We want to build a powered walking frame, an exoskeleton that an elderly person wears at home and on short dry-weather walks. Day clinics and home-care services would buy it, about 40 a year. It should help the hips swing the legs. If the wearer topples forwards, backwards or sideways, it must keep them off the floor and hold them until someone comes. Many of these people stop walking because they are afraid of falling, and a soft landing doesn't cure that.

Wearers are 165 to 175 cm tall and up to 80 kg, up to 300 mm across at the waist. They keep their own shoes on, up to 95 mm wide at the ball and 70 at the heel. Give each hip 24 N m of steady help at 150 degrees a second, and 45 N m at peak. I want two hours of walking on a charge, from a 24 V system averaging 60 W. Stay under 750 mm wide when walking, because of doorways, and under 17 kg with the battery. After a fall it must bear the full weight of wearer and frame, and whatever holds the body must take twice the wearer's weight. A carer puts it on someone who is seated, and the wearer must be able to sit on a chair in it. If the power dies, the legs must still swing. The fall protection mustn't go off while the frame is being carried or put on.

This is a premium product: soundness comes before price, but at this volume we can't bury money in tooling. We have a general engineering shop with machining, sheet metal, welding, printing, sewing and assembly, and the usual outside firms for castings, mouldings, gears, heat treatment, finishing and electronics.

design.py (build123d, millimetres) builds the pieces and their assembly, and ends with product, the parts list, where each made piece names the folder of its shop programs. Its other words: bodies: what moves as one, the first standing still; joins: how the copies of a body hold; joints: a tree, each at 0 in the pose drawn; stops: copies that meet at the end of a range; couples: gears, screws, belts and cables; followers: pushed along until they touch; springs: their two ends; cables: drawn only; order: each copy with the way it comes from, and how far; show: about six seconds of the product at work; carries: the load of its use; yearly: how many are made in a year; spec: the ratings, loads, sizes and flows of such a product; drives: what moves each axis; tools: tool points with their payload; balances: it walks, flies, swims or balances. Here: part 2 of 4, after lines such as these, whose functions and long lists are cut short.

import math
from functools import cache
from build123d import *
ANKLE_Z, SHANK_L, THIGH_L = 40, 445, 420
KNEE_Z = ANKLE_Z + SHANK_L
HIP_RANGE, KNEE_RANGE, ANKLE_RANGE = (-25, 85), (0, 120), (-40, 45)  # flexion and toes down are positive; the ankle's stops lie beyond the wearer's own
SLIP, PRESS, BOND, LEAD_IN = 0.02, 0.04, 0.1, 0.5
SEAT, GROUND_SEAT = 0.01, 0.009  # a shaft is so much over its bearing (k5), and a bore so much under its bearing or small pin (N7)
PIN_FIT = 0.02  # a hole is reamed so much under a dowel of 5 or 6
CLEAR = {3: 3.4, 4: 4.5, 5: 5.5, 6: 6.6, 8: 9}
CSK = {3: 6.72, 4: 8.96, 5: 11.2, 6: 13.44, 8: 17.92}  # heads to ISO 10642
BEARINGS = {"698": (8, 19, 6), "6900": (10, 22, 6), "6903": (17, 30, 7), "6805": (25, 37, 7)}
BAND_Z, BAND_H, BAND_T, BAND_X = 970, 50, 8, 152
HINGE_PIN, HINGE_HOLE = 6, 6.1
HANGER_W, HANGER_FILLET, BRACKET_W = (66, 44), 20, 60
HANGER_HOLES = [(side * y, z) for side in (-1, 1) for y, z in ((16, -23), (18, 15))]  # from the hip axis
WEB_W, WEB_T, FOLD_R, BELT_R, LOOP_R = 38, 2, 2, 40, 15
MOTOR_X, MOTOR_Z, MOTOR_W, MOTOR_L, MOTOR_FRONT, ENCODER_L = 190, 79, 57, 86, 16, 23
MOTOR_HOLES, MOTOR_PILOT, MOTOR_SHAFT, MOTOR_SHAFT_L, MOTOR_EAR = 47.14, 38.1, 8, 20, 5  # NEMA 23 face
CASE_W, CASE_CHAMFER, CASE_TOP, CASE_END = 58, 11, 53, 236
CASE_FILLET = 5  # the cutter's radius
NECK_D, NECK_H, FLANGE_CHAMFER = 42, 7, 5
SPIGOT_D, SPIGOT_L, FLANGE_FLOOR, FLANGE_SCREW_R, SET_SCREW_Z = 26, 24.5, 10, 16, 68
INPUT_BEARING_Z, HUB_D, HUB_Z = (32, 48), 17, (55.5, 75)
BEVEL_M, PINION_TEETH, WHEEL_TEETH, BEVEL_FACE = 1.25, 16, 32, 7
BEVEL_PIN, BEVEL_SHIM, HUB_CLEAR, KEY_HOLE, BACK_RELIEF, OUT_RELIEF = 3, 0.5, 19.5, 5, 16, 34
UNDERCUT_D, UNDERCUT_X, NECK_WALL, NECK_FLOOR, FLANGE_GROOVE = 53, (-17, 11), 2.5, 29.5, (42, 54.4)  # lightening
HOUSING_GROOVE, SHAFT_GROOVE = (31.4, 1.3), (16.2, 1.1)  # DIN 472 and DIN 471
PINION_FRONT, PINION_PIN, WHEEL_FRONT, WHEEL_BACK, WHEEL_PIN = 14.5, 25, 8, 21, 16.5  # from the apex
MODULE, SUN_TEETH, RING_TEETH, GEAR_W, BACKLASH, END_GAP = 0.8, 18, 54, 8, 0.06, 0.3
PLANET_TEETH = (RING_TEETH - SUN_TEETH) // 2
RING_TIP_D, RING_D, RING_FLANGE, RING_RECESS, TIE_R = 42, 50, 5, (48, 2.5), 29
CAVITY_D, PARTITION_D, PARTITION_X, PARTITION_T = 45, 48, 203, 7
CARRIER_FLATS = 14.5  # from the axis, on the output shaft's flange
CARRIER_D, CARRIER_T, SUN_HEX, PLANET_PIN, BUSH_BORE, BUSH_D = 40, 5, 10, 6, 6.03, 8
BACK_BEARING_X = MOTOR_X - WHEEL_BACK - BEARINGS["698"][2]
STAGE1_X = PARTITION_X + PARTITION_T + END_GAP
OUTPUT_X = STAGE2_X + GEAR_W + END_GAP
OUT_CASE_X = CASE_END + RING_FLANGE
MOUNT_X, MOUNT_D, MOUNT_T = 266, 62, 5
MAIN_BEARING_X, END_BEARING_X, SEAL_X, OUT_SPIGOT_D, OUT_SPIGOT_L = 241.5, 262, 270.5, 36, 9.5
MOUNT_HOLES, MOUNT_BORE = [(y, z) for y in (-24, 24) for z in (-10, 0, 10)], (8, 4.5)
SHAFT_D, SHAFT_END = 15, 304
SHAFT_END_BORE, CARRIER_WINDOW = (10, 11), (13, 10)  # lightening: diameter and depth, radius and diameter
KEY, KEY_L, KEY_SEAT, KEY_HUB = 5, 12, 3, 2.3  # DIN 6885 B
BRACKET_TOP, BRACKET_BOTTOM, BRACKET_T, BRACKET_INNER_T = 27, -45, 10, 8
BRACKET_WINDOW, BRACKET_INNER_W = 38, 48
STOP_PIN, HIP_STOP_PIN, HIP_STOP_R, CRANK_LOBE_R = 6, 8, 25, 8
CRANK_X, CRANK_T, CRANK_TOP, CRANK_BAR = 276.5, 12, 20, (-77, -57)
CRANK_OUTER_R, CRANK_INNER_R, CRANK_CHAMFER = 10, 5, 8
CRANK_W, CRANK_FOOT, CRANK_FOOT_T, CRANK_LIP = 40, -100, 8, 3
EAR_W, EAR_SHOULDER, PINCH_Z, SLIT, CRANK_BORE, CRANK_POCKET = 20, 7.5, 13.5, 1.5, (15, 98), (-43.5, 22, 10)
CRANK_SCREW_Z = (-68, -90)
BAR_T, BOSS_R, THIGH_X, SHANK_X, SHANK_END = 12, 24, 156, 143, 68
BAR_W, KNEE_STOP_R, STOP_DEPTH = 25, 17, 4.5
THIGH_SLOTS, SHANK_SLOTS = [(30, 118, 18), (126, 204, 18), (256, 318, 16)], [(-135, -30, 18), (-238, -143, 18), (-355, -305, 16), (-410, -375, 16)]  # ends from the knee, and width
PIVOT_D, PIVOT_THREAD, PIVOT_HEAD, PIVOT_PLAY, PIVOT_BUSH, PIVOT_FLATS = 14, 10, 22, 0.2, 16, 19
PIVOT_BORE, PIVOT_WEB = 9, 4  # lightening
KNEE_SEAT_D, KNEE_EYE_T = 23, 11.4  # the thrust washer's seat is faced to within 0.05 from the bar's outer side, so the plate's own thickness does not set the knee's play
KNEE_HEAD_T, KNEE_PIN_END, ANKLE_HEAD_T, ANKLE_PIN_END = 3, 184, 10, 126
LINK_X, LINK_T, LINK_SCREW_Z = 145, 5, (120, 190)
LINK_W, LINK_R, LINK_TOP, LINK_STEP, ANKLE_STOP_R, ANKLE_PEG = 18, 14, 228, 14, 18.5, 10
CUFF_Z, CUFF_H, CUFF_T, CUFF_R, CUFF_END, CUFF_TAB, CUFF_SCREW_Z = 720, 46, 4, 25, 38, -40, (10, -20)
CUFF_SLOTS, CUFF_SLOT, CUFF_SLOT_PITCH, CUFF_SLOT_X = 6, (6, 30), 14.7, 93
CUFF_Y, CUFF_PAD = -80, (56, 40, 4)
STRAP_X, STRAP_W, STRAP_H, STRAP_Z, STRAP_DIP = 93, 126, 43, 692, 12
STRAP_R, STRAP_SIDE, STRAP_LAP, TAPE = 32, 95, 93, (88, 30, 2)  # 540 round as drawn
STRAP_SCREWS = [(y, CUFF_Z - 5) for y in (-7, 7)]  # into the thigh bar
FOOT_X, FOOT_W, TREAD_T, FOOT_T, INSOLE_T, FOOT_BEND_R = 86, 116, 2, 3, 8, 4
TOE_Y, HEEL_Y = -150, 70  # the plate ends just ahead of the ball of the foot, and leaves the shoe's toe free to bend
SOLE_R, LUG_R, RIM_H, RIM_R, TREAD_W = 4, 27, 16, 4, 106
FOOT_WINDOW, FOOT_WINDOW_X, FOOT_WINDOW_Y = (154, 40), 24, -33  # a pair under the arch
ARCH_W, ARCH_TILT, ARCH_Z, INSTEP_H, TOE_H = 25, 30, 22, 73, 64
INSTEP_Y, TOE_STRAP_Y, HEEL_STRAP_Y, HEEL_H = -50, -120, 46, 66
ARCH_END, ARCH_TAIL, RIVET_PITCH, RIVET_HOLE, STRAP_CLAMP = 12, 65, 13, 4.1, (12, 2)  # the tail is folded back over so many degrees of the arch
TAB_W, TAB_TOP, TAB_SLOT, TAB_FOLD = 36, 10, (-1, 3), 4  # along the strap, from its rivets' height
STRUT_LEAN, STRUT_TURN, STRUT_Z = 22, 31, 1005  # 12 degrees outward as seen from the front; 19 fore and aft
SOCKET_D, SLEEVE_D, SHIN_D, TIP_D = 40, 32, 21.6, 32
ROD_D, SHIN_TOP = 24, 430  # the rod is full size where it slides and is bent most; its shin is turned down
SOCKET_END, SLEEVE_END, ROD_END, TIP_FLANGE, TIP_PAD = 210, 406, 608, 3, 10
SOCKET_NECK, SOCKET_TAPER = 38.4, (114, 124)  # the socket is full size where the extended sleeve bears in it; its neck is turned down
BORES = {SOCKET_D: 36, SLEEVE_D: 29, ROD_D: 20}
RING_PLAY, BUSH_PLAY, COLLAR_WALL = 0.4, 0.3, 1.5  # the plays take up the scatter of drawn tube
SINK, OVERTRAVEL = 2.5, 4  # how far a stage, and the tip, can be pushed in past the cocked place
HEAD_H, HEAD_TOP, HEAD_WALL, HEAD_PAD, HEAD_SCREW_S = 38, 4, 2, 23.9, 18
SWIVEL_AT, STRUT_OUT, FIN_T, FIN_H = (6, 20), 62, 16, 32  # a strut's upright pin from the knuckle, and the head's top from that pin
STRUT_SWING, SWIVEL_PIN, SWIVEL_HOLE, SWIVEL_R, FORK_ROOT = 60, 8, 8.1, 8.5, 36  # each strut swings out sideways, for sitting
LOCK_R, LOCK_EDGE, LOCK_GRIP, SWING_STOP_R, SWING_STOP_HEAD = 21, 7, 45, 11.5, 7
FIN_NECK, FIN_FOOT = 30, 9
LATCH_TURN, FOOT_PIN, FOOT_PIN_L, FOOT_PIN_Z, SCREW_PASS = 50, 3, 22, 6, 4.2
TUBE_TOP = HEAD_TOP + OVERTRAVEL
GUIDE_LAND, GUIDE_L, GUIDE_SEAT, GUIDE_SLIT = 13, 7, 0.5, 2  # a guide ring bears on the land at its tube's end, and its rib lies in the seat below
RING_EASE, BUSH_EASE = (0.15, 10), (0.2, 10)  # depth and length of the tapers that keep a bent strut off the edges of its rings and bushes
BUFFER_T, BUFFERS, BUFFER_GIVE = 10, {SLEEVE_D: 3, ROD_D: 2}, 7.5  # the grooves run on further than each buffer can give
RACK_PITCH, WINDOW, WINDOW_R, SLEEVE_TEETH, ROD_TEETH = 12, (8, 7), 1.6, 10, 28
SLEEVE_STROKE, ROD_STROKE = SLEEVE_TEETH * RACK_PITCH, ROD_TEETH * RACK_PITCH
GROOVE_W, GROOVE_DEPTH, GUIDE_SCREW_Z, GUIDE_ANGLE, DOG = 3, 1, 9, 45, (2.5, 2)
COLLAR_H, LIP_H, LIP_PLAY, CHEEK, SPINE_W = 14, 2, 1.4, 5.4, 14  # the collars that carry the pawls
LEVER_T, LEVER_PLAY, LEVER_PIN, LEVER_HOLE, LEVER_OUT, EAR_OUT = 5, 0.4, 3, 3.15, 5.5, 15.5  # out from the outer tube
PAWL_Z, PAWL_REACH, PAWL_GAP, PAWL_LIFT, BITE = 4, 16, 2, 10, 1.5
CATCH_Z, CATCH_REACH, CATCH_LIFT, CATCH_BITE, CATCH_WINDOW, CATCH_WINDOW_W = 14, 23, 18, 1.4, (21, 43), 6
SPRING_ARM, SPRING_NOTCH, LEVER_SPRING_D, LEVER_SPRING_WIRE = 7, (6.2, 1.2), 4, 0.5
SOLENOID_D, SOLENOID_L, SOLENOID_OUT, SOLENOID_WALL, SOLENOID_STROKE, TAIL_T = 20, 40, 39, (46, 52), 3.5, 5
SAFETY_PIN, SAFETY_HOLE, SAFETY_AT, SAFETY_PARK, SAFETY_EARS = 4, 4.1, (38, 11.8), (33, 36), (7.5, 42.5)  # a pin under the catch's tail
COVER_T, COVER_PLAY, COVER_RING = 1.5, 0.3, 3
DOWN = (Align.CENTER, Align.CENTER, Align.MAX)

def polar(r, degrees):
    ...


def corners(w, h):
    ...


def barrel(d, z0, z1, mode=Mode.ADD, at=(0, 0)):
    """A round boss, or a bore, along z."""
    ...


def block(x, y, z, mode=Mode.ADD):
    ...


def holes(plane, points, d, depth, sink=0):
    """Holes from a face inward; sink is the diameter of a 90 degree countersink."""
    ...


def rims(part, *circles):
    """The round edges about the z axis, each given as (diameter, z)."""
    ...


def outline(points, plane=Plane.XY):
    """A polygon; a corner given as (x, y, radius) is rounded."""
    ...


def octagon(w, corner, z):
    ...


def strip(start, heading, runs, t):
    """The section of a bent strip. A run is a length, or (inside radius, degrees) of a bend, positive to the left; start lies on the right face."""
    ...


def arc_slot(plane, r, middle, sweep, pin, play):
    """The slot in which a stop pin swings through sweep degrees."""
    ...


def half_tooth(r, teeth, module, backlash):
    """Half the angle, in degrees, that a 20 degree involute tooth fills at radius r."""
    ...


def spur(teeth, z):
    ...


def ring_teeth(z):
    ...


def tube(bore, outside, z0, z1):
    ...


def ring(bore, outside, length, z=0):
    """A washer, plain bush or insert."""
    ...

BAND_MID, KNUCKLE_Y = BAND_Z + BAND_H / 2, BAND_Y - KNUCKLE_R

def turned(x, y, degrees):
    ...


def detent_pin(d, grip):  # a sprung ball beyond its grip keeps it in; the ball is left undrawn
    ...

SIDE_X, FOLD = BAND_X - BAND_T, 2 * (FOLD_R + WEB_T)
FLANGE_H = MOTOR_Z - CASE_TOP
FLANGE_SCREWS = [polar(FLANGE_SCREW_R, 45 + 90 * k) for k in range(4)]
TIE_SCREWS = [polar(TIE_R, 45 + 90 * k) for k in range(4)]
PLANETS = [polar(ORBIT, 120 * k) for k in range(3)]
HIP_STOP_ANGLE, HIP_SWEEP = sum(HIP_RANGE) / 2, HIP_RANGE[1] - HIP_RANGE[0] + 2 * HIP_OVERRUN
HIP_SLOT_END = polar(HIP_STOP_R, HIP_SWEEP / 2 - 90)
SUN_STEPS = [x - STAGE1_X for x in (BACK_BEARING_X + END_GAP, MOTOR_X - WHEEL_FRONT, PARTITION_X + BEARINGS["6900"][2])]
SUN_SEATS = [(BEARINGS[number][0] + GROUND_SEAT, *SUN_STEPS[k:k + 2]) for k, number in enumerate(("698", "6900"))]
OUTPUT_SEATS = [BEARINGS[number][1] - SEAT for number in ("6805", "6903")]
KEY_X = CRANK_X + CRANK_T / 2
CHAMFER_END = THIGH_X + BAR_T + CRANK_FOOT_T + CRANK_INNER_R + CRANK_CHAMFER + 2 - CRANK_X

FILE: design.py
def make_motor_stator():
    with BuildPart() as part:
        extrude(octagon(MOTOR_W, 3, 0), MOTOR_EAR)
        extrude(octagon(MOTOR_W, 13, MOTOR_EAR), MOTOR_FRONT - MOTOR_EAR)
        extrude(octagon(MOTOR_W - 1, 14, MOTOR_FRONT), MOTOR_L - MOTOR_FRONT - 5)
        extrude(octagon(MOTOR_W, 13, MOTOR_L - 5), 5)
        barrel(MOTOR_PILOT, -1.6, 0)
        with BuildSketch(Plane.XY.offset(MOTOR_L)):  # encoder cap and lead outlet
            Circle(MOTOR_W / 2 + 0.7)
            Rectangle(MOTOR_W - 0.5, MOTOR_W - 0.5, mode=Mode.INTERSECT)
        extrude(amount=ENCODER_L - 2)
        barrel(MOTOR_W - 3, MOTOR_L, MOTOR_L + ENCODER_L)
        block((-MOTOR_W / 2 - 7, -20), (-11, 11), (MOTOR_L + 2, MOTOR_L + ENCODER_L - 3))
        holes(Plane.XY.offset(MOTOR_L), corners(MOTOR_HOLES, MOTOR_HOLES), 10, MOTOR_L - MOTOR_EAR)
        holes(Plane.XY.offset(MOTOR_EAR), corners(MOTOR_HOLES, MOTOR_HOLES), 5, MOTOR_EAR)
        barrel(MOTOR_SHAFT + 0.1, -1.6, MOTOR_L + 10, Mode.SUBTRACT)
        barrel(38.6, MOTOR_FRONT - 1, MOTOR_L - 9, Mode.SUBTRACT)
    return part.part


def make_motor_rotor():
    with BuildPart() as part:
        barrel(MOTOR_SHAFT, -MOTOR_SHAFT_L, MOTOR_L + 9)
        barrel(38, MOTOR_FRONT, MOTOR_L - 10)
        block((MOTOR_SHAFT / 2 - 0.5, MOTOR_SHAFT), (-4, 4), (-MOTOR_SHAFT_L, -5), Mode.SUBTRACT)
    return part.part


def make_motor_flange():
    low, high = (z - CASE_TOP for z in INPUT_BEARING_Z)
    _, seat, width = BEARINGS["6900"]
    with BuildPart() as part:
        barrel(SPIGOT_D - SLIP, -SPIGOT_L, 0)
        barrel(NECK_D, 0, NECK_H)
        extrude(octagon(CASE_W, FLANGE_CHAMFER, NECK_H), FLANGE_H - NECK_H)
        barrel(MOTOR_PILOT + SLIP, FLANGE_FLOOR, FLANGE_H, Mode.SUBTRACT)
        barrel(HUB_CLEAR, 0, FLANGE_H, Mode.SUBTRACT)
        add(ring(*FLANGE_GROOVE, FLANGE_H, FLANGE_FLOOR), mode=Mode.SUBTRACT)
        barrel(seat, -SPIGOT_L, high + width, Mode.SUBTRACT)
        barrel(seat + 1, low - 1.1, low, Mode.SUBTRACT)  # DIN 472 groove
        chamfer(rims(part, (SPIGOT_D - SLIP, -SPIGOT_L), (seat, -SPIGOT_L), (MOTOR_PILOT + SLIP, FLANGE_H)), LEAD_IN)
        holes(Plane.XY.offset(FLANGE_FLOOR), FLANGE_SCREWS, CLEAR[3], FLANGE_FLOOR)
        holes(Plane.XY.offset(FLANGE_H), corners(MOTOR_HOLES, MOTOR_HOLES), 4, 10)
        holes(Plane((CASE_W / 2, 0, SET_SCREW_Z - CASE_TOP), z_dir=(1, 0, 0)), [(0, 0)], KEY_HOLE, 12)  # a key reaches the set screw from outside
    return part.part


def make_input_shaft():  # z from the hip axis
    top = INPUT_BEARING_Z[1] + BEARINGS["6900"][2]
    with BuildPart() as part:
        barrel(8 - SLIP, PINION_FRONT, top)
        barrel(10 + SEAT, INPUT_BEARING_Z[0] + 0.2, top)
        barrel(13, top, HUB_Z[0])
        barrel(HUB_D, *HUB_Z)
        barrel(MOTOR_SHAFT + SLIP, MOTOR_Z - MOTOR_SHAFT_L - 1, HUB_Z[1], Mode.SUBTRACT)
        chamfer(rims(part, (8 - SLIP, PINION_FRONT), (10 + SEAT, INPUT_BEARING_Z[0] + 0.2), (HUB_D, HUB_Z[1]), (MOTOR_SHAFT + SLIP, HUB_Z[1])), LEAD_IN)
        holes(Plane((HUB_D / 2, 0, SET_SCREW_Z), z_dir=(1, 0, 0)), [(0, 0)], 4, HUB_D / 2)
        holes(Plane((0, 5, PINION_PIN), z_dir=(0, 1, 0)), [(0, 0)], BEVEL_PIN - SEAT, 10)
    return part.part


def make_bearing_spacer():  # between the input bearings' outer rings
    length = INPUT_BEARING_Z[1] - INPUT_BEARING_Z[0] - BEARINGS["6900"][2]
    with BuildPart() as part:
        tube(19, 21.9, 0, length)
        chamfer(rims(part, (21.9, length)), 0.3)
    return part.part


def bevel_gear(teeth, mate, front, hub, pin, phase):
    """A straight bevel gear with its apex at the origin; hub is its steps as (diameter, z).

    A shim behind the hub sets the backlash; then the soft hub is drilled and reamed for its pin on its shaft, in that shaft's jig.
    """
    cone, reach = math.atan2(teeth, mate), BEVEL_M * math.hypot(teeth, mate) / 2
    back_r, toe = reach * math.tan(cone), 1 - BEVEL_FACE / reach

    def heel(h, k=1):  # radius and z of a point that stands h above the pitch cone at the heel
        return k * (reach * math.sin(cone) + h * math.cos(cone)), k * (reach * math.cos(cone) - h * math.sin(cone))

    flank = [(heel(h * BEVEL_M), half_tooth(back_r + h * BEVEL_M, 2 * back_r / BEVEL_M, BEVEL_M, BACKLASH) / math.cos(cone)) for h in (-1.25, -0.5, 0, 0.5, 1.05)]
    tooth = [(r / z, side * a) for side in (-1, 1) for (r, z), a in flank[::-side]]
    rim_r, rim_z = heel(-2 * BEVEL_M)
    with BuildPart() as part:
        loft([outline([polar(z * r, phase + k * 360 / teeth + a) for k in range(teeth) for r, a in tooth], Plane.XY.offset(z)) for z in (heel(BEVEL_M, toe)[1] - 1, rim_z + 1)], ruled=True)
        revolve(outline([(0, front), (heel(-1.6 * BEVEL_M, toe)[0], front), heel(BEVEL_M, toe), heel(BEVEL_M), (rim_r, rim_z), (0, rim_z)], Plane.XZ), Axis.Z, mode=Mode.INTERSECT)
        for d, z in hub:
            barrel(d, rim_z, z)
        barrel(8, 0, hub[-1][1], Mode.SUBTRACT)
        holes(Plane((0, 10, pin), z_dir=(0, 1, 0)), [(0, 0)], BEVEL_PIN, 20)
    return part.part


def make_bevel_pinion():
    return bevel_gear(PINION_TEETH, WHEEL_TEETH, PINION_FRONT, [(13, INPUT_BEARING_Z[0] - BEVEL_SHIM)], PINION_PIN, 180 / PINION_TEETH)


def make_bevel_wheel():
    return bevel_gear(WHEEL_TEETH, PINION_TEETH, WHEEL_FRONT, [(36, 13.5), (16, WHEEL_BACK - BEVEL_SHIM)], WHEEL_PIN, 0)


def make_gear_housing():  # the origin is the apex of the bevel pair
    h, end = CASE_W / 2, CASE_END - MOTOR_X
    mouth, top = Plane.YZ.offset(end), Plane.XY.offset(CASE_TOP)
    with BuildPart() as part:
        extrude(outline([(-h, -h), (end, -h), (end, h), (h, h, CASE_FILLET), (h, CASE_TOP), (-h, CASE_TOP)], Plane.XZ), h, both=True)
        sides = part.edges().group_by(Axis.Y)
        chamfer([e for e in sides[0] + sides[-1] if e.center().X < end - 1 and e.center().Z < CASE_TOP - 1], CASE_CHAMFER)
        # seats of the ring gear, the partition and the back bearing
        holes(mouth, [(0, 0)], RING_D, CASE_END - PARTITION_X - PARTITION_T, RING_D + 2 * LEAD_IN)
        holes(mouth, [(0, 0)], PARTITION_D, CASE_END - PARTITION_X)
        holes(mouth, [(0, 0)], CAVITY_D, end + WHEEL_BACK - 1)
        holes(mouth, [(0, 0)], BEARINGS["698"][1] - SEAT, CASE_END - BACK_BEARING_X)
        holes(mouth, [(0, 0)], BACK_RELIEF, CASE_END - BACK_BEARING_X + 0.5)
        holes(mouth, TIE_SCREWS, 4, 11)
        holes(top, [(0, 0)], SPIGOT_D, SPIGOT_L + 0.5, SPIGOT_D + 2 * LEAD_IN)
        holes(top, [(0, 0)], SPIGOT_D - 2, CASE_TOP - 15)
        holes(top, FLANGE_SCREWS, 3, 8)
        # lightening: an undercut round the bevel wheel, and a groove round the motor flange's seat
        holes(Plane.YZ.offset(UNDERCUT_X[1]), [(0, 0)], UNDERCUT_D, UNDERCUT_X[1] - UNDERCUT_X[0])
        with BuildSketch(top) as groove:
            add(octagon(CASE_W - 2 * NECK_WALL, CASE_CHAMFER - NECK_WALL / 2, 0))
            fillet(groove.vertices(), 4)
            Circle(NECK_D / 2 - 0.5, mode=Mode.SUBTRACT)
        extrude(amount=NECK_FLOOR - CASE_TOP, mode=Mode.SUBTRACT)
    return part.part


def make_partition():  # carries the sun shaft's second bearing
    _, seat, width = BEARINGS["6900"]
    with BuildPart() as part:
        barrel(PARTITION_D + PRESS, 0, PARTITION_T)
        barrel(seat - SEAT, 0, width, Mode.SUBTRACT)
        barrel(seat - 3, 0, PARTITION_T, Mode.SUBTRACT)
        chamfer(rims(part, (PARTITION_D + PRESS, 0), (seat - SEAT, 0)), LEAD_IN)
    return part.part


def make_sun_shaft():  # z from the back of the first sun
    with BuildPart() as part:
        for seat in SUN_SEATS:
            barrel(*seat)
        barrel(12, SUN_STEPS[-1], 0)
        chamfer(rims(part, *[seat[:2] for seat in SUN_SEATS]), 0.3)
        extrude(spur(SUN_TEETH, 0), GEAR_W, dir=(0, 0, 1))
        holes(Plane((0, 5, MOTOR_X - WHEEL_PIN - STAGE1_X), z_dir=(0, 1, 0)), [(0, 0)], BEVEL_PIN - SEAT, 10)
    return part.part


def make_planet():
    with BuildPart() as part:
        extrude(spur(PLANET_TEETH, 0), GEAR_W, dir=(0, 0, 1))
        barrel(BUSH_D, 0, GEAR_W, Mode.SUBTRACT)
        chamfer(rims(part, (BUSH_D, GEAR_W)), 0.3)
    return part.part


def make_carrier():
    with BuildPart() as part:
        with BuildSketch():
            Circle(CARRIER_D / 2)
            RegularPolygon(SUN_HEX / 2, 6, major_radius=False, mode=Mode.SUBTRACT)
        extrude(amount=CARRIER_T)
        chamfer(rims(part, (CARRIER_D, CARRIER_T)), LEAD_IN)
        holes(Plane.XY.offset(CARRIER_T), PLANETS, PLANET_PIN - PIN_FIT, CARRIER_T)
        holes(Plane.XY.offset(CARRIER_T), [polar(CARRIER_WINDOW[0], 60 + 120 * k) for k in range(3)], CARRIER_WINDOW[1], CARRIER_T)
    return part.part


def make_second_sun():  # its hexagon is bonded in the carrier, its pilot runs in the output shaft
    top = GEAR_W + END_GAP
    with BuildPart() as part:
        with BuildSketch():
            RegularPolygon((SUN_HEX - BOND) / 2, 6, major_radius=False)
        extrude(amount=-CARRIER_T)
        barrel(PLANET_PIN, 0, top + GEAR_W)
        chamfer(rims(part, (PLANET_PIN, top + GEAR_W)), LEAD_IN)
        extrude(spur(SUN_TEETH, 0), top, dir=(0, 0, 1))
        fillet(rims(part, (PLANET_PIN, top)), LEAD_IN)
    return part.part


def make_ring_gear():
    start = STAGE1_X - CASE_END
    with BuildPart() as part:
        extrude(octagon(CASE_W, CASE_CHAMFER, 0), RING_FLANGE)
        barrel(RING_D - SLIP, start, 0)
        barrel(RING_RECESS[0], RING_FLANGE - RING_RECESS[1], RING_FLANGE, Mode.SUBTRACT)
        chamfer(rims(part, (RING_D - SLIP, start), (RING_RECESS[0], RING_FLANGE)), LEAD_IN)
        extrude(ring_teeth(start), RING_FLANGE - start, dir=(0, 0, 1), mode=Mode.SUBTRACT)
        holes(Plane.XY.offset(RING_FLANGE), TIE_SCREWS, CLEAR[4], RING_FLANGE)
    return part.part


def make_output_housing():
    face, main, end = (x - OUT_CASE_X for x in (MOUNT_X, MAIN_BEARING_X, END_BEARING_X))
    pilot, tip = RING_RECESS[0] - SLIP, face + OUT_SPIGOT_L
    main_d, end_d = OUTPUT_SEATS
    with BuildPart() as part:
        extrude(octagon(CASE_W, CASE_CHAMFER, 0), face - MOUNT_T)
        barrel(MOUNT_D, face - MOUNT_T, face)
        barrel(pilot, -2, 0)
        barrel(OUT_SPIGOT_D - 0.05, face, tip)
        barrel(CARRIER_D + 2, -2, main, Mode.SUBTRACT)
        barrel(main_d, 0, main + BEARINGS["6805"][2], Mode.SUBTRACT)
        barrel(OUT_RELIEF, 0, end - 5, Mode.SUBTRACT)
        barrel(end_d, 0, tip, Mode.SUBTRACT)
        barrel(HOUSING_GROOVE[0], end - HOUSING_GROOVE[1], end, Mode.SUBTRACT)
        chamfer(rims(part, (pilot, -2), (main_d, main), (end_d, tip), (OUT_SPIGOT_D - 0.05, tip)), LEAD_IN)
        holes(Plane.XY.offset(face), TIE_SCREWS, 9, MOUNT_T)
        holes(Plane.XY.offset(face), TIE_SCREWS, CLEAR[4], face)
        holes(Plane.XY.offset(face), [(z, y) for y, z in MOUNT_HOLES], 4, 10)
    return part.part


def make_output_shaft():  # its flange is the second planet carrier
    main, end, crank, tip = (x - OUTPUT_X for x in (MAIN_BEARING_X, END_BEARING_X, CRANK_X, SHAFT_END))
    clip = end + BEARINGS["6903"][2]
    with BuildPart() as part:
        barrel(CARRIER_D, 0, main - 1)
        barrel(28, 0, main)
        barrel(BEARINGS["6805"][0] + SEAT, 0, main + 8)
        barrel(20, 0, end - 0.2)
        barrel(BEARINGS["6903"][0] + SEAT, 0, crank)
        barrel(SHAFT_D - SLIP, 0, tip)
        add(ring(SHAFT_GROOVE[0], 18, SHAFT_GROOVE[1], clip), mode=Mode.SUBTRACT)
        barrel(BUSH_D, 0, GEAR_W + 1, Mode.SUBTRACT)
        barrel(BUSH_D - 0.2, 0, clip, Mode.SUBTRACT)  # holds grease for the pilot
        holes(Plane.XY.offset(tip), [(0, 0)], *SHAFT_END_BORE)
        chamfer(rims(part, (SHAFT_D - SLIP, tip)), 1)
        chamfer(rims(part, (BEARINGS["6805"][0] + SEAT, main + 8), (BEARINGS["6903"][0] + SEAT, crank), (BUSH_D, 0), (CARRIER_D, 0)), 0.3)
        holes(Plane((0, 0, 0), (1, 0, 0), (0, 0, -1)), PLANETS, PLANET_PIN - PIN_FIT, main - 3)
        with PolarLocations(CARRIER_FLATS, 3, 60):
            Box(CARRIER_D, CARRIER_D, main, align=(Align.MIN, Align.CENTER, Align.MIN), mode=Mode.SUBTRACT)
        with BuildSketch(Plane.YZ.offset(SHAFT_D / 2 - KEY_SEAT)):
            with Locations((0, KEY_X - OUTPUT_X)):
                SlotCenterToCenter(KEY_L + SLIP, KEY - SLIP, rotation=90)  # P9 keyway
        extrude(amount=KEY, mode=Mode.SUBTRACT)
    return part.part


def make_hip_bracket():  # the origin is on the hip axis, at the hanger
    inner, outer, w = MOUNT_X - BAND_X, MOUNT_X + BRACKET_T - BAND_X, BRACKET_W / 2
    face, back = Plane.YZ.offset(outer), Plane.YZ.offset(BRACKET_INNER_T)
    with BuildPart() as part:
        with BuildSketch(Plane.YZ):  # the underside is round about the hip axis, so the gap to the crank never closes
            Circle(-BRACKET_BOTTOM)
            with Locations((0, BRACKET_TOP)):
                Rectangle(BRACKET_W, BRACKET_TOP - BRACKET_BOTTOM, align=(Align.CENTER, Align.MAX), mode=Mode.INTERSECT)
        extrude(amount=outer)
        block((BRACKET_INNER_T, inner), (-w, w), (BRACKET_BOTTOM + BRACKET_T, BRACKET_TOP), Mode.SUBTRACT)
        for side in (-1, 1):
            block((0, BRACKET_INNER_T), sorted((side * BRACKET_INNER_W / 2, side * w)), (BRACKET_BOTTOM, BRACKET_TOP), Mode.SUBTRACT)
        with BuildSketch(face):  # the reducer drops into this cradle
            with Locations((0, BRACKET_TOP)):
                SlotCenterToCenter(2 * BRACKET_TOP, OUT_SPIGOT_D, rotation=90)
        extrude(amount=-BRACKET_T, mode=Mode.SUBTRACT)
        holes(face, MOUNT_HOLES, CLEAR[4], BRACKET_T)
        holes(face, MOUNT_HOLES, *MOUNT_BORE)
        holes(face, [polar(HIP_STOP_R, k * HIP_STOP_ANGLE - 90) for k in (-1, 1)], HIP_STOP_PIN - PIN_FIT, BRACKET_T)  # the forward one takes the stop pin
        holes(back, HANGER_HOLES, 6, BRACKET_INNER_T)
        holes(back, [(0, -4)], BRACKET_WINDOW, BRACKET_INNER_T)
    return part.part


def hip_slot():
    return arc_slot(Plane.YZ, HIP_STOP_R, -90, HIP_SWEEP, HIP_STOP_PIN, 0.2)


def make_hip_crank():  # the origin is on the hip axis, at the hub's inner face
    low, high = CRANK_BAR
    seat, w = THIGH_X + BAR_T - CRANK_X, CRANK_W / 2
    lip, foot, outer = seat - CRANK_LIP, seat + CRANK_FOOT_T, Plane.YZ.offset(CRANK_T)
    with BuildPart() as part:
        extrude(outline([(0, CRANK_TOP), (0, high, CRANK_INNER_R), (lip, high), (lip, CRANK_FOOT), (foot, CRANK_FOOT), (foot, low, CRANK_INNER_R),
                         (CRANK_T, low, CRANK_OUTER_R), (CRANK_T, CRANK_TOP)], Plane.XZ), w, both=True)
        for side in (-1, 1):
            block((-1, CRANK_T), sorted((side * EAR_W / 2, side * w)), (EAR_SHOULDER, CRANK_TOP), Mode.SUBTRACT)
            # the long edges under the bar are chamfered
            edge = Plane((CHAMFER_END, side * w, low - 1), (1, 0, 0), (0, side, 0))
            with Locations(edge):
                Cone(0, CRANK_CHAMFER + 1, CRANK_CHAMFER + 1, align=DOWN, mode=Mode.SUBTRACT)
            extrude(outline([(side * w, low + CRANK_CHAMFER), (side * (w - CRANK_CHAMFER - 1), low - 1), (side * w, low - 1)], Plane.YZ.offset(CHAMFER_END)), 120, dir=(1, 0, 0), mode=Mode.SUBTRACT)
        with BuildSketch(Plane.YZ):  # a lobe round each end of the stop slot
            with Locations((0, HIP_SLOT_END[1])):
                SlotCenterToCenter(2 * HIP_SLOT_END[0], 2 * CRANK_LOBE_R)
        extrude(amount=CRANK_T)
        block((lip, seat), (-BAR_W / 2 - 0.03, BAR_W / 2 + 0.03), (CRANK_FOOT, high), Mode.SUBTRACT)  # channel for the thigh bar
        # clamp hub: bore, keyway, slit and pinch screw
        holes(outer, [(0, 0)], SHAFT_D, CRANK_T)
        block((0, CRANK_T), (-KEY / 2, KEY / 2), (-SHAFT_D / 2 - KEY_HUB, 0), Mode.SUBTRACT)
        block((0, CRANK_T), (-SLIT / 2, SLIT / 2), (0, CRANK_TOP), Mode.SUBTRACT)
        holes(Plane((CRANK_T / 2, EAR_W / 2, PINCH_Z), z_dir=(0, 1, 0)), [(0, 0)], CLEAR[6], EAR_W)
        extrude(hip_slot(), STOP_DEPTH, dir=(1, 0, 0), mode=Mode.SUBTRACT)
        holes(Plane((seat, 0, 0), (0, -1, 0), (-1, 0, 0)), [(0, CRANK_SCREW_Z[0])], 8, 16)
        holes(Plane.YZ.offset(foot), [(0, CRANK_SCREW_Z[1])], CLEAR[8], CRANK_FOOT_T)
        holes(outer, [(k * 9.5, (low + high) / 2 + 1) for k in (-1, 1)], *CRANK_BORE)  # lightening bores
        holes(outer, [(0, CRANK_POCKET[0])], *CRANK_POCKET[1:])  # blind, so that no finger gets through to the bracket
    return part.part


# ---- Legs; a bar lies flat with its pivot at the origin, y up the leg and z outward
KNEE_STOP_ANGLE = sum(KNEE_RANGE) / 2
THIGH_TAPS = [THIGH_L + CRANK_SCREW_Z[1], *[CUFF_Z - KNEE_Z + z for z in CUFF_SCREW_Z]]


def leg_bar(end, slots):
    with BuildSketch() as sketch:
        Circle(BOSS_R)
        with Locations((0, end / 2)):
            Rectangle(BAR_W, abs(end))
        fillet([v for v in sketch.vertices() if 1 < abs(v.Y) < BOSS_R], 30)
        fillet([v for v in sketch.vertices() if abs(v.Y - end) < 1e-3], 2)
        for a, b, w in slots:
            with Locations((0, (a + b) / 2)):
                SlotOverall(b - a, w, rotation=90, mode=Mode.SUBTRACT)
    return sketch.sketch

def make_thigh_bar():
    inside = Plane((0, 0, 0), (-1, 0, 0), (0, 0, -1))
    with BuildPart() as part:
        extrude(leg_bar(THIGH_L + CRANK_BAR[1], THIGH_SLOTS), BAR_T)
        holes(inside, [(0, 0)], PIVOT_THREAD, BAR_T)
        extrude(arc_slot(Plane.XY, KNEE_STOP_R, 90, KNEE_RANGE[1] - KNEE_RANGE[0], STOP_PIN, 0.2), STOP_DEPTH, dir=(0, 0, 1), mode=Mode.SUBTRACT)
        holes(inside, [(0, THIGH_L + CRANK_SCREW_Z[0])], CLEAR[8], BAR_T, CSK[8])
        holes(inside, [(0, y) for y in THIGH_TAPS], 8, BAR_T)
        holes(inside, [(y, z - KNEE_Z) for y, z in STRAP_SCREWS], 5, BAR_T)
    return part.part


def make_left_shank_bar():
    end, face = SHANK_END - KNEE_Z, Plane.XY.offset(BAR_T)
    with BuildPart() as part:
        extrude(leg_bar(end, SHANK_SLOTS), BAR_T)
        extrude(outline([(-LINK_W / 2 - 0.15, end), (LINK_W / 2 + 0.15, end), (LINK_W / 2 + 0.15, LINK_TOP + LINK_STEP - KNEE_Z, 5.5), (-LINK_W / 2 - 0.15, LINK_TOP + LINK_STEP - KNEE_Z, 5.5)]),
                LINK_X + LINK_T - SHANK_X, dir=(0, 0, 1), mode=Mode.SUBTRACT)  # channel for the ankle link
        holes(face, [(0, 0)], PIVOT_BUSH, BAR_T)
        barrel(KNEE_SEAT_D, 0, BAR_T - KNEE_EYE_T, Mode.SUBTRACT)
        holes(face, [polar(KNEE_STOP_R, 90 - KNEE_STOP_ANGLE)], STOP_PIN - PIN_FIT, BAR_T)
        holes(face, [(0, z - KNEE_Z) for z in LINK_SCREW_Z], CLEAR[5], BAR_T)
    return part.part


def mirrored(piece, about=Plane.YZ):
    with BuildPart() as part:
        add(piece)
        mirror(about=about, mode=Mode.REPLACE)
    return part.part


def make_right_shank_bar():
    return mirrored(make_left_shank_bar())


def make_ankle_link():  # its rows of holes set the shank's length
    face = Plane.XY.offset(LINK_T)
    with BuildPart() as part:
        with BuildSketch() as sketch:
            Circle(LINK_R)
            Rectangle(LINK_W, LINK_TOP - ANKLE_Z, align=(Align.CENTER, Align.MIN))
            fillet([v for v in sketch.vertices() if v.Y > 1], 8.5)
        extrude(amount=LINK_T)
        holes(face, [(0, 0)], PIVOT_BUSH, LINK_T)
        barrel(ANKLE_PEG, LUG_X - FOOT_T - LINK_X, 0, at=(0, ANKLE_STOP_R))  # the stop peg
        holes(face, [(0, z - ANKLE_Z + k * LINK_STEP) for z in LINK_SCREW_Z for k in (0, 1, 2)], CLEAR[5], LINK_T)
    return part.part


def pivot_pin(shoulder, stem, head):
    """z = 0 is the shoulder's face; the thread points up, the head has two flats. Its locknut takes 10 N m."""
    with BuildPart() as part:
        barrel(PIVOT_HEAD, -shoulder - head, -shoulder)
        barrel(PIVOT_D - 0.04, -shoulder, 0)
        barrel(PIVOT_THREAD - SLIP, 0, stem)
        chamfer(rims(part, (PIVOT_THREAD - SLIP, stem), (PIVOT_HEAD, -shoulder - head)), 1)
        chamfer(rims(part, (PIVOT_D - 0.04, 0)), 0.3)
        barrel(PIVOT_BORE, -shoulder - head, -PIVOT_WEB, Mode.SUBTRACT)
        for side in (-1, 1):
            block(sorted((side * PIVOT_FLATS / 2, side * PIVOT_HEAD)), (-PIVOT_HEAD, PIVOT_HEAD), (-shoulder - head, -shoulder), Mode.SUBTRACT)
    return part.part


LUG_X = FOOT_X + FOOT_W / 2
KNEE_SHOULDER, ANKLE_SHOULDER = KNEE_EYE_T + 2 + PIVOT_PLAY, LINK_T + 2 + PIVOT_PLAY
KNEE_THREAD, ANKLE_THREAD = (BAR_T - 1, KNEE_PIN_END - THIGH_X), (FOOT_T, LUG_X - ANKLE_PIN_END)


def make_thrust_washer():
    with BuildPart() as part:
        tube(PIVOT_D + 0.3, PIVOT_HEAD, 0, 1)
    return part.part


def make_knee_pin():
    return pivot_pin(KNEE_SHOULDER, KNEE_THREAD[1], KNEE_HEAD_T)


def make_ankle_pin():
    return pivot_pin(ANKLE_SHOULDER, ANKLE_THREAD[1], ANKLE_HEAD_T)


CUFF_START = (CUFF_END - THIGH_X - BAR_T, CUFF_Y - CUFF_T)
CUFF_RUNS = [-CUFF_START[0] - CUFF_R, (CUFF_R, 90), BAR_W / 2 - CUFF_Y - CUFF_R]


def make_left_cuff():  # the origin is on the thigh bar's outer face
    leg = Plane.YZ.offset(CUFF_T)
    with BuildPart() as part:
        extrude(strip(CUFF_START, 0, CUFF_RUNS, CUFF_T), CUFF_H / 2, both=True)
        fillet(part.edges().filter_by(Axis.Y).group_by(Axis.X)[0], 8)
        extrude(outline([(-BAR_W / 2, 0), (-BAR_W / 2, CUFF_TAB, 8), (BAR_W / 2, CUFF_TAB, 8), (BAR_W / 2, 0)], leg), CUFF_T, dir=(-1, 0, 0))
        holes(leg, [(0, z) for z in CUFF_SCREW_Z], CLEAR[8], CUFF_T)
        with BuildSketch(Plane.XZ.offset(-CUFF_Y)):
            with Locations((CUFF_SLOT_X - THIGH_X - BAR_T, 0)), GridLocations(CUFF_SLOT_PITCH, 0, CUFF_SLOTS, 1):
                SlotOverall(CUFF_SLOT[1], CUFF_SLOT[0], rotation=90)
        extrude(amount=CUFF_T, mode=Mode.SUBTRACT)
    return part.part


def make_right_cuff():
    return mirrored(make_left_cuff())


def make_cuff_pad():
    with BuildPart() as part:
        with BuildSketch():
            RectangleRounded(*CUFF_PAD[:2], 4)
        extrude(amount=CUFF_PAD[2])
    return part.part


STRAP_FRONT = CUFF_Y + CUFF_PAD[2]
STRAP_START = (WEB_T + TAPE[2] - STRAP_W / 2, STRAP_FRONT + STRAP_R + WEB_T + STRAP_LAP)
STRAP_RUNS = [STRAP_LAP, (STRAP_R, 90), STRAP_W - 2 * STRAP_R - 3 * WEB_T - TAPE[2], (STRAP_R, 90), STRAP_SIDE, (STRAP_W / 2 - WEB_T, 180), STRAP_SIDE]
STRAP_EDGE = [(STRAP_FRONT - 1, -STRAP_DIP), (STRAP_FRONT + WEB_T + 1, -STRAP_DIP), (0, 0), (STRAP_W, 0)]  # the lower edge dips toward the front


def make_left_thigh_strap():  # webbing, screwed to the thigh bar; hook and loop tape closes its lap on the inner side
    with BuildPart() as part:
        extrude(strip(STRAP_START, -90, STRAP_RUNS, WEB_T), 2 * STRAP_H, both=True)
        extrude(outline(STRAP_EDGE + [(y, z + STRAP_H) for y, z in STRAP_EDGE[::-1]], Plane.YZ), STRAP_W, both=True, mode=Mode.INTERSECT)
        holes(Plane.YZ.offset(STRAP_W / 2), [(y, z - STRAP_Z) for y, z in STRAP_SCREWS], CLEAR[5], WEB_T)
    return part.part


def make_right_thigh_strap():
    return mirrored(make_left_thigh_strap())


def make_strap_tape():  # hook side and loop side, pressed together
    with BuildPart() as part:
        Box(TAPE[2], *TAPE[:2], align=(Align.CENTER, Align.MAX, Align.MIN))
    return part.part


SOLE_W = FOOT_W - 2 * (FOOT_BEND_R + FOOT_T)
ARCH_PLACES = [(INSTEP_Y, ARCH_TILT), (TOE_STRAP_Y, ARCH_TILT), (HEEL_STRAP_Y, -ARCH_TILT)]
TABS = [Pos(y, ARCH_Z - TREAD_T) * Rot(0, 0, tilt) for y, tilt in ARCH_PLACES]
ARCH_R = (FOOT_W - FOOT_T / 2 - FOLD_R - WEB_T) / 2


def sole(w, over=0):
    toe, heel, r = TOE_Y - over, HEEL_Y + over, SOLE_R + over
    return outline([(-w / 2, toe, r), (w / 2, toe, r), (w / 2, heel, r), (-w / 2, heel, r)])


def foot_floor():
    with BuildSketch() as sketch:
        with Locations((0, TOE_Y)):
            Rectangle(SOLE_W, HEEL_Y - TOE_Y, align=(Align.CENTER, Align.MIN))
        with Locations((-FOOT_WINDOW_X, FOOT_WINDOW_Y), (FOOT_WINDOW_X, FOOT_WINDOW_Y)):
            SlotOverall(*FOOT_WINDOW, rotation=90, mode=Mode.SUBTRACT)
    return sketch.sketch


def ankle_lug():
    low, axis = FOOT_BEND_R + FOOT_T, ANKLE_Z - TREAD_T
    with BuildSketch() as sketch:
        with Locations((0, axis)):
            Circle(LUG_R)
            Rectangle(2 * LUG_R, axis - low, align=(Align.CENTER, Align.MAX))
        add(arc_slot(Plane((0, axis, 0)), ANKLE_STOP_R, 90 - sum(ANKLE_RANGE) / 2, ANKLE_RANGE[1] - ANKLE_RANGE[0], ANKLE_PEG, 0.3), mode=Mode.SUBTRACT)
    return sketch.sketch


def foot_flanges():
    """The rims that are bent up along both sides of the left foot plate, and stiffen it from end to end: side, middle, width and outline."""
    low, w = FOOT_BEND_R + FOOT_T, TAB_W / 2
    rims = []
    for side in (-1, 1):
        with BuildSketch() as sketch:
            add([tab * outline([(-w, -TAB_W), (w, -TAB_W), (w, TAB_TOP, 4), (-w, TAB_TOP, 4)]) for tab in TABS])
            split(bisect_by=Plane((0, low, 0), z_dir=(0, 1, 0)))
            add(outline([(TOE_Y, low), (HEEL_Y, low), (HEEL_Y, RIM_H, RIM_R), (TOE_Y, RIM_H, RIM_R)]))
            if side > 0:
                add(ankle_lug())
            else:
                with Locations(*TABS), Locations((0, sum(TAB_SLOT) / 2)):
                    RectangleRounded(ARCH_W + 2, TAB_SLOT[1] - TAB_SLOT[0], 1, mode=Mode.SUBTRACT)
        rims.append((side, (TOE_Y + HEEL_Y) / 2, HEEL_Y - TOE_Y, sketch.sketch))
    return rims


def foot_holes():
    rivets = [tuple((tab * Pos(k * RIVET_PITCH / 2, 0)).position)[:2] for tab in TABS for k in (-1, 1)]
    return [(1, [(0, ANKLE_Z - TREAD_T)], PIVOT_THREAD), (1, rivets, RIVET_HOLE)]


def make_left_foot_plate():  # the origin is on the underside, below the ankle
    with BuildPart() as part:
        extrude(foot_floor(), FOOT_T)
        for side, y, width, flange in foot_flanges():
            extrude(Plane((0, y, 0), (side, 0, 0), (0, -side, 0)) * strip((SOLE_W / 2, 0), 0, [(FOOT_BEND_R, 90)], FOOT_T), width / 2, both=True)
            extrude(Plane.YZ.offset(side * FOOT_W / 2) * flange, FOOT_T, dir=(-side, 0, 0))
        for side, places, d in foot_holes():
            holes(Plane.YZ.offset(side * (FOOT_W - FOOT_T) / 2 + FOOT_T / 2), places, d, FOOT_T)
    return part.part


def make_right_foot_plate():
    return mirrored(make_left_foot_plate())


def make_tread():
    with BuildPart() as part:
        extrude(sole(TREAD_W, 2), TREAD_T)
    return part.part


def make_insole():
    with BuildPart() as part:
        extrude(sole(SOLE_W), INSOLE_T)
    return part.part


def arch_runs(high):
    """A foot strap from its riveted end: up, over the foot, down inside the inner tab, out through its slot, and back on itself."""
    leg = high - WEB_T - ARCH_R
    return [ARCH_END + leg, (ARCH_R, 180), leg - TAB_FOLD, (FOLD_R, -180), leg - TAB_FOLD, (ARCH_R + FOLD - WEB_T, -ARCH_TAIL)]


def foot_strap(high):  # polyester webbing; the origin is over the middle of the foot, as high as the rivets, whose holes are melted through
    with BuildPart() as part:
        extrude(Plane.XZ * strip((FOOT_W / 2 + WEB_T, -ARCH_END), 90, arch_runs(high), WEB_T), ARCH_W / 2, both=True)
        holes(Plane.YZ.offset(FOOT_W / 2 + WEB_T), [(-RIVET_PITCH / 2, 0), (RIVET_PITCH / 2, 0)], RIVET_HOLE, WEB_T)
    return part.part


def make_instep_strap():
    return foot_strap(INSTEP_H)


def make_toe_strap():
    return foot_strap(TOE_H)


def make_heel_strap():
    return foot_strap(HEEL_H)


def make_strap_clamp():  # the rivets press it into the webbing
    with BuildPart() as part:
        with BuildSketch():
            RectangleRounded(STRAP_CLAMP[0], ARCH_W, 2)
        extrude(amount=STRAP_CLAMP[1])
        holes(Plane.XY.offset(STRAP_CLAMP[1]), [(0, -RIVET_PITCH / 2), (0, RIVET_PITCH / 2)], RIVET_HOLE, STRAP_CLAMP[1])
    return part.part


def make_foot_strap_tape():  # hook side and loop side, pressed together under the tail; the origin is the middle of the arch
    with BuildPart() as part:
        extrude(Plane.XZ * strip((-ARCH_R - WEB_T, 0), 90, [(ARCH_R + WEB_T, -ARCH_TAIL + 10)], 2 * FOLD_R).rotate(Axis.Z, -10), ARCH_W / 2, both=True)
    return part.part


# ---- Struts; a tube's origin is the top of the head, a collar's is the mouth
LEVER_SLOT = LEVER_T + LEVER_PLAY
CATCH_X = SOCKET_D / 2 + LEVER_OUT
CATCH_R = math.hypot(CATCH_X - ROD_D / 2, CATCH_REACH)
GUIDE_END = TUBE_TOP + GUIDE_LAND + GUIDE_L
BUFFER_END = {d: GUIDE_END + count * BUFFER_T for d, count in BUFFERS.items()}
SOCKET_BUSH_L = SOCKET_END - LIP_H - BUFFER_END[SLEEVE_D] - SLEEVE_STROKE
SLEEVE_BUSH_L = SLEEVE_END - LIP_H - BUFFER_END[ROD_D] - ROD_STROKE
HEAD_R, SOCKET_HOLES = SOCKET_NECK / 2 + HEAD_WALL, [angle + k * LATCH_TURN for angle in (90, 270) for k in (-1, 1)]
HEAD_ON_SWIVEL = Pos(STRUT_OUT, 0, STRUT_Z - BAND_MID) * Rot(0, 0, 180) * Rot(0, STRUT_LEAN, 0)
COVER_W = SPINE_W + 2 * (COVER_PLAY + COVER_T)


def on_head(out, up):
    """Where a point of the fin lies on the head; it is given from the middle of the upright pin."""
    return turned(STRUT_OUT - out, up + BAND_MID - STRUT_Z, STRUT_LEAN)


def radial(angle, r, z):
    return Plane((*polar(r, angle), z), (0, 0, 1), (*polar(1, angle), 0))


def make_strut_head():  # x points to the band; its fin stands upright in the corner's fork
    r, high, reach = FIN_T / 2, FIN_H / 2, STRUT_OUT + FIN_H
    fin = [(HEAD_R - 1, -HEAD_H), (*on_head(FIN_NECK, -high), r), on_head(-r, -high), on_head(-r, high), (*on_head(FIN_NECK, high), r), (FIN_FOOT, 0, 4.1)]
    top = Plane(HEAD_ON_SWIVEL.inverse()).offset(high)
    with BuildPart() as part:
        with BuildSketch() as sketch:
            Circle(HEAD_R)
            Rectangle(9, 2 * HEAD_PAD)
            Rectangle(reach, FIN_T, align=(Align.MIN, Align.CENTER))
            fillet([v for v in sketch.vertices() if abs(math.hypot(v.X, v.Y) - HEAD_R) < 1e-3 and abs(v.Y) > 1], 4.1)
        extrude(amount=-HEAD_H)
        block((0, reach), (-r, r), (0, HEAD_H))
        extrude(outline([(-HEAD_PAD, 0), (-HEAD_PAD, -HEAD_H), *fin], Plane.XZ), HEAD_PAD, both=True, mode=Mode.INTERSECT)
        with BuildSketch(top):  # the eye is round about the upright pin
            Rectangle(FIN_T, 2 * FIN_T, align=(Align.MAX, Align.CENTER))
            Circle(r, mode=Mode.SUBTRACT)
        extrude(amount=-FIN_H, mode=Mode.SUBTRACT)
        holes(Plane((0, 0, -HEAD_H), z_dir=(0, 0, -1)), [(0, 0)], SOCKET_NECK + BOND, HEAD_H - HEAD_TOP, SOCKET_NECK + BOND + LEAD_IN)
        holes(Plane.XY, [(0, 0)], CLEAR[5], HEAD_TOP, CSK[5])
        holes(top, [(0, 0)], SWIVEL_HOLE, FIN_H, SWIVEL_HOLE + 2 * LEAD_IN)
        holes(top, [(LOCK_R, 0)], HINGE_HOLE, FIN_H, HINGE_HOLE + 2 * LEAD_IN)
        holes(top, [(SWING_STOP_R, 0)], 4, 9)
        for angle in (90, 270):
            holes(radial(angle, HEAD_PAD, -HEAD_SCREW_S), [(0, 0)], 4, 6)
    return part.part


def windows(mouth, count):
    """The lower edges of a rack's windows, from the head's top."""
    return [mouth - PAWL_Z + PAWL_REACH + PAWL_GAP - k * RACK_PITCH for k in range(count + 1)]


def sleeve_windows():
    """(top, bottom) of each window; two are run together for the catch."""
    top = SOCKET_END - CATCH_Z - math.sqrt(CATCH_R**2 - (CATCH_X - SLEEVE_D / 2) ** 2)
    plain = [(s - WINDOW[1], s) for s in windows(SOCKET_END, SLEEVE_TEETH)]
    return plain[:3] + [(top, plain[3][1])] + plain[5:]


def rod_windows():
    return [(s - WINDOW[1], s) for s in windows(SLEEVE_END, ROD_TEETH)]


def groove_span(d, mouth, stroke):
    return mouth - GUIDE_SCREW_Z - stroke - BUFFERS[d] * BUFFER_GIVE - DOG[0] / 2, mouth - GUIDE_SCREW_Z + SINK + DOG[0] / 2


def cut_windows(spans, d):
    with BuildSketch(Plane.YZ) as sketch:
        for top, bottom in spans:
            with Locations((0, -(top + bottom) / 2)):
                RectangleRounded(WINDOW[0], bottom - top, WINDOW_R)
    extrude(sketch.sketch, d, dir=(1, 0, 0), mode=Mode.SUBTRACT)


def sliding_tube(d, end, spans, groove, end_d=None):
    with BuildPart() as part:
        tube(BORES[d], d, -end, -TUBE_TOP)
        if end_d:
            revolve(outline([(d / 2, -SHIN_TOP), (end_d / 2, -SHIN_TOP - 5), (end_d / 2, -end), (d / 2, -end)], Plane.XZ), Axis.Z, mode=Mode.SUBTRACT)
        add(ring(d - 2 * GUIDE_SEAT, d + 1, GUIDE_L, -GUIDE_END), mode=Mode.SUBTRACT)
        chamfer(rims(part, (d, -TUBE_TOP), (end_d or d, -end)), 0.3)
        cut_windows(spans, d)
        with BuildSketch(radial(GUIDE_ANGLE, d / 2 - GROOVE_DEPTH, -sum(groove) / 2)):
            SlotOverall(groove[1] - groove[0], GROOVE_W)
        extrude(amount=GROOVE_DEPTH, mode=Mode.SUBTRACT)
    return part.part


CATCH_SPAN = (SOCKET_END - CATCH_WINDOW[1], SOCKET_END - CATCH_WINDOW[0])


def make_strut_socket():
    end, r, neck = SOCKET_END - LIP_H, SOCKET_D / 2, SOCKET_NECK / 2
    with BuildPart() as part:
        tube(BORES[SOCKET_D], SOCKET_D, -end, -HEAD_TOP)
        revolve(outline([(r, 0), (neck, 0), (neck, -SOCKET_TAPER[0]), (r, -SOCKET_TAPER[1])], Plane.XZ), Axis.Z, mode=Mode.SUBTRACT)
        chamfer(rims(part, (SOCKET_D, -end), (SOCKET_NECK, -HEAD_TOP)), LEAD_IN)
        cut_windows([CATCH_SPAN], SOCKET_D)
        for angle in SOCKET_HOLES:  # one pair for the front left and rear right struts, one for the other two
            holes(radial(angle, SOCKET_D / 2, -HEAD_SCREW_S), [(0, 0)], SCREW_PASS, 4)
        holes(radial(GUIDE_ANGLE, SOCKET_D / 2, GUIDE_SCREW_Z - SOCKET_END), [(0, 0)], SCREW_PASS, 4)
    return part.part


def make_strut_sleeve():
    with BuildPart() as part:
        add(sliding_tube(SLEEVE_D, SLEEVE_END - LIP_H, sleeve_windows(), groove_span(SLEEVE_D, SOCKET_END, SLEEVE_STROKE)))
        holes(radial(GUIDE_ANGLE, SLEEVE_D / 2, GUIDE_SCREW_Z - SLEEVE_END), [(0, 0)], SCREW_PASS, 4)
    return part.part


def make_strut_rod():
    with BuildPart() as part:
        add(sliding_tube(ROD_D, ROD_END, rod_windows(), groove_span(ROD_D, SLEEVE_END, ROD_STROKE), SHIN_D))
        holes(radial(90, ROD_D / 2, FOOT_PIN_Z - ROD_END), [(0, 0)], FOOT_PIN, ROD_D)
    return part.part


def guide_ring(inner, outer):  # a split ring whose rib snaps into its seat
    d, top, (ease, eased) = BORES[outer] - RING_PLAY, GUIDE_L + GUIDE_LAND, RING_EASE
    with BuildPart() as part:
        tube(inner - 2 * GUIDE_SEAT, d, 0, top)
        barrel(inner, GUIDE_L, top, Mode.SUBTRACT)
        revolve(outline([(d / 2, top), (d / 2 - ease, top), (d / 2, top - eased)], Plane.XZ), Axis.Z, mode=Mode.SUBTRACT)
        chamfer(rims(part, (d - 2 * ease, top), (inner - 2 * GUIDE_SEAT, 0)), LEAD_IN)
        block((-outer, 0), (-GUIDE_SLIT / 2, GUIDE_SLIT / 2), (0, top), Mode.SUBTRACT)
    return part.part


def make_sleeve_guide_ring():
    return guide_ring(SLEEVE_D, SOCKET_D)


def make_rod_guide_ring():
    return guide_ring(ROD_D, SLEEVE_D)


def buffer(inner, outer):  # microcellular polyurethane, 1.2 J a cm3 at half its height: two rings take 4.3 J on the rod, three 5.8 J on the sleeve
    with BuildPart() as part:
        tube(inner + BOND, BORES[outer] - 0.6, 0, BUFFER_T)
    return part.part


def make_sleeve_buffer():  # glued on with its gap in line with the rack, so that it passes the catch
    with BuildPart() as part:
        add(buffer(SLEEVE_D, SOCKET_D))
        block((0, SOCKET_D), (-WINDOW[0] / 2, WINDOW[0] / 2), (0, BUFFER_T), Mode.SUBTRACT)
    return part.part


def make_rod_buffer():
    return buffer(ROD_D, SLEEVE_D)


def mouth_bush(inner, outer, length):
    d, bore, (ease, eased) = BORES[outer] - BUSH_PLAY, inner + BUSH_PLAY, BUSH_EASE
    with BuildPart() as part:
        tube(bore, d, LIP_H, LIP_H + length)
        revolve(outline([(bore / 2, LIP_H), (bore / 2 + ease, LIP_H), (bore / 2, LIP_H + eased)], Plane.XZ), Axis.Z, mode=Mode.SUBTRACT)
        chamfer(rims(part, (d, LIP_H + length)), 0.3)
        holes(radial(GUIDE_ANGLE, d / 2, GUIDE_SCREW_Z), [(0, 0)], SCREW_PASS, 4)
    return part.part


def make_socket_bush():
    with BuildPart() as part:
        add(mouth_bush(SLEEVE_D, SOCKET_D, SOCKET_BUSH_L))
        cut_windows([(-CATCH_WINDOW[1] - 10, -CATCH_WINDOW[0])], SOCKET_D)
    return part.part


def make_sleeve_bush():
    return mouth_bush(ROD_D, SLEEVE_D, SLEEVE_BUSH_L)


def pawl_collar(inner, outer, spine, slot_end):
    """A collar bonded on a tube's mouth."""
    r, w, ear = outer / 2 + COLLAR_WALL, SPINE_W / 2, outer / 2 + EAR_OUT
    flat, top = (outer / 2 + CHEEK) * math.sqrt(2), spine[-1][0]
    with BuildPart() as part:
        with BuildSketch():
            Circle(r)
            add(outline([(0, -r), (flat - r, -r, 4), (r, r - flat), (r, -w), (ear, -w), (ear, w), (r, w), (r, flat - r), (flat - r, r, 4), (0, r)]))
        extrude(amount=COLLAR_H)
        for (z0, _), (z1, out) in zip([(0, 0), *spine], spine):
            block((0, out), (-w, w), (z0, z1))
        barrel(outer + BOND, LIP_H, top, Mode.SUBTRACT)
        barrel(inner + LIP_PLAY, 0, LIP_H, Mode.SUBTRACT)
        with BuildSketch(Plane.YZ.offset(r)):
            SlotOverall(2 * slot_end, LEVER_SLOT, rotation=90)
        extrude(amount=2 * EAR_OUT, mode=Mode.SUBTRACT)
        holes(Plane.XZ.offset(w), [(outer / 2 + LEVER_OUT, PAWL_Z)], LEVER_PIN - SEAT, SPINE_W)
        holes(radial(GUIDE_ANGLE, outer / 2 + CHEEK, GUIDE_SCREW_Z), [(0, 0)], 4, CHEEK + 1)
    return part.part


def make_latch_collar():  # carries the sleeve's pawl, the catch and the solenoid
    spine = [(SAFETY_EARS[0], SOCKET_D / 2 + EAR_OUT), (CATCH_WINDOW[0], SAFETY_EARS[1]), (SOLENOID_WALL[0], CATCH_X + 1), (SOLENOID_WALL[1], SOLENOID_OUT + SPINE_W / 2)]
    with BuildPart() as part:
        add(pawl_collar(SLEEVE_D, SOCKET_D, spine, CATCH_WINDOW[0] + CATCH_WINDOW_W))
        with BuildSketch(Plane.YZ):
            with Locations((0, sum(CATCH_WINDOW) / 2)):
                SlotOverall(CATCH_WINDOW[1] - CATCH_WINDOW[0], CATCH_WINDOW_W, rotation=90)
        extrude(amount=CATCH_X + 1, mode=Mode.SUBTRACT)
        holes(Plane.XZ.offset(SPINE_W / 2), [(CATCH_X, CATCH_Z)], LEVER_PIN - SEAT, SPINE_W)
        holes(Plane.XZ.offset(SPINE_W / 2), [SAFETY_AT], SAFETY_HOLE, SPINE_W)
        barrel(10, *SOLENOID_WALL, Mode.SUBTRACT, (SOLENOID_OUT, 0))
    return part.part


def make_latch_cover():  # keeps fingers and straps off the catch, and leaves the pawl free; the solenoid goes through its ring and shuts it in
    w, back, top = SPINE_W / 2 + COVER_PLAY, SOLENOID_OUT + SPINE_W / 2 + COVER_PLAY, SOLENOID_WALL[1]
    front, bore = SOCKET_D / 2 + COLLAR_WALL + COVER_PLAY, SOLENOID_D + 2 * COVER_PLAY
    with BuildPart() as part:
        block((front, back + COVER_T), (-COVER_W / 2, COVER_W / 2), (SAFETY_EARS[0], top + COVER_RING))
        fillet(part.edges().filter_by(Axis.Z).group_by(Axis.X)[-1], COVER_T)
        block((front, back), (-w, w), (SAFETY_EARS[0], top), Mode.SUBTRACT)
        barrel(bore + 2 * COVER_T, top, top + COVER_RING, at=(SOLENOID_OUT, 0))
        barrel(bore, top, top + COVER_RING, Mode.SUBTRACT, (SOLENOID_OUT, 0))
        holes(Plane.XZ.offset(COVER_W / 2), [SAFETY_AT, SAFETY_PARK], SAFETY_HOLE + COVER_PLAY, COVER_W)
    return part.part


def make_safety_pin():  # blocks the catch while the frame is carried or put on; for walking it is parked in the cover's upper hole
    return detent_pin(SAFETY_PIN, math.ceil(COVER_W))


def make_sleeve_collar():  # carries the rod's pawl
    with BuildPart() as part:
        add(pawl_collar(ROD_D, SLEEVE_D, [(COLLAR_H + 5, SLEEVE_D / 2 + EAR_OUT + 1)], CATCH_Z))
        barrel(LEVER_SPRING_D + 0.2, 0, CATCH_Z + SPRING_NOTCH[1], Mode.SUBTRACT, (SLEEVE_D / 2 + LEVER_OUT + SPRING_ARM, 0))
    return part.part


def spring_notch(way):
    near, far, deep = SPRING_ARM - SPRING_NOTCH[0] / 2, SPRING_ARM + SPRING_NOTCH[0] / 2, way * SPRING_NOTCH[1]
    return [(far, 0), (far, deep, 1.1), (near, deep, 1.1)]


def heel(lift, way):
    """The corner of a lever that meets the slot's floor when the lever is fully lifted."""
    cos, sin = polar(1, lift)
    return (4.5 * sin - LEVER_OUT + COLLAR_WALL) / cos, way * 4.5


def make_pawl():  # the origin is its pin; x points away from the tube, y up the strut
    tube = -LEVER_OUT - (SOCKET_D - SLEEVE_D) / 2
    with BuildPart() as part:
        with BuildSketch():
            add(outline([heel(PAWL_LIFT, 1), (-3.5, -5, 3), (tube + 1, 5.5 - PAWL_REACH), (tube - BITE, 1.5 - PAWL_REACH), (tube - BITE, -PAWL_REACH), (tube, -PAWL_REACH),
                         (tube, -PAWL_REACH - 5), (tube + 4, -PAWL_REACH - 5, 2), (4, -TAIL_T - 1, 3), (19, -TAIL_T, 2), (19, 0, 2), *spring_notch(-1), (SPRING_ARM - SPRING_NOTCH[0] / 2, 4, 3)]))
            with Locations((tube, -PAWL_REACH - 1.1)):  # relief beside the tooth
                Circle(1.1, mode=Mode.SUBTRACT)
            Circle(LEVER_HOLE / 2, mode=Mode.SUBTRACT)
        extrude(amount=LEVER_T / 2, both=True)
    return part.part


def make_catch():  # its greased face is an arc about the pin, so the spring neither opens nor shuts it
    floor = COLLAR_WALL - LEVER_OUT
    tip, back = [(x, math.sqrt(CATCH_R**2 - x**2)) for x in (ROD_D / 2 - CATCH_BITE - CATCH_X, -6.5)]
    with BuildPart() as part:
        with BuildSketch():
            add(outline([heel(CATCH_LIFT, -1), (SPRING_ARM - SPRING_NOTCH[0] / 2, -4, 3), *spring_notch(1)[::-1], (16.5, 0, 1), (16.5, TAIL_T, 1), (3.5, TAIL_T, 3),
                         back, (tip[0], back[1]), (tip[0], tip[1] - 1.4), (-9.5, 12.5), (floor, 8, 2), (floor, 2)]))
            Circle(CATCH_R, mode=Mode.INTERSECT)
            Circle(LEVER_HOLE / 2, mode=Mode.SUBTRACT)
        extrude(amount=LEVER_T / 2, both=True)
    return part.part
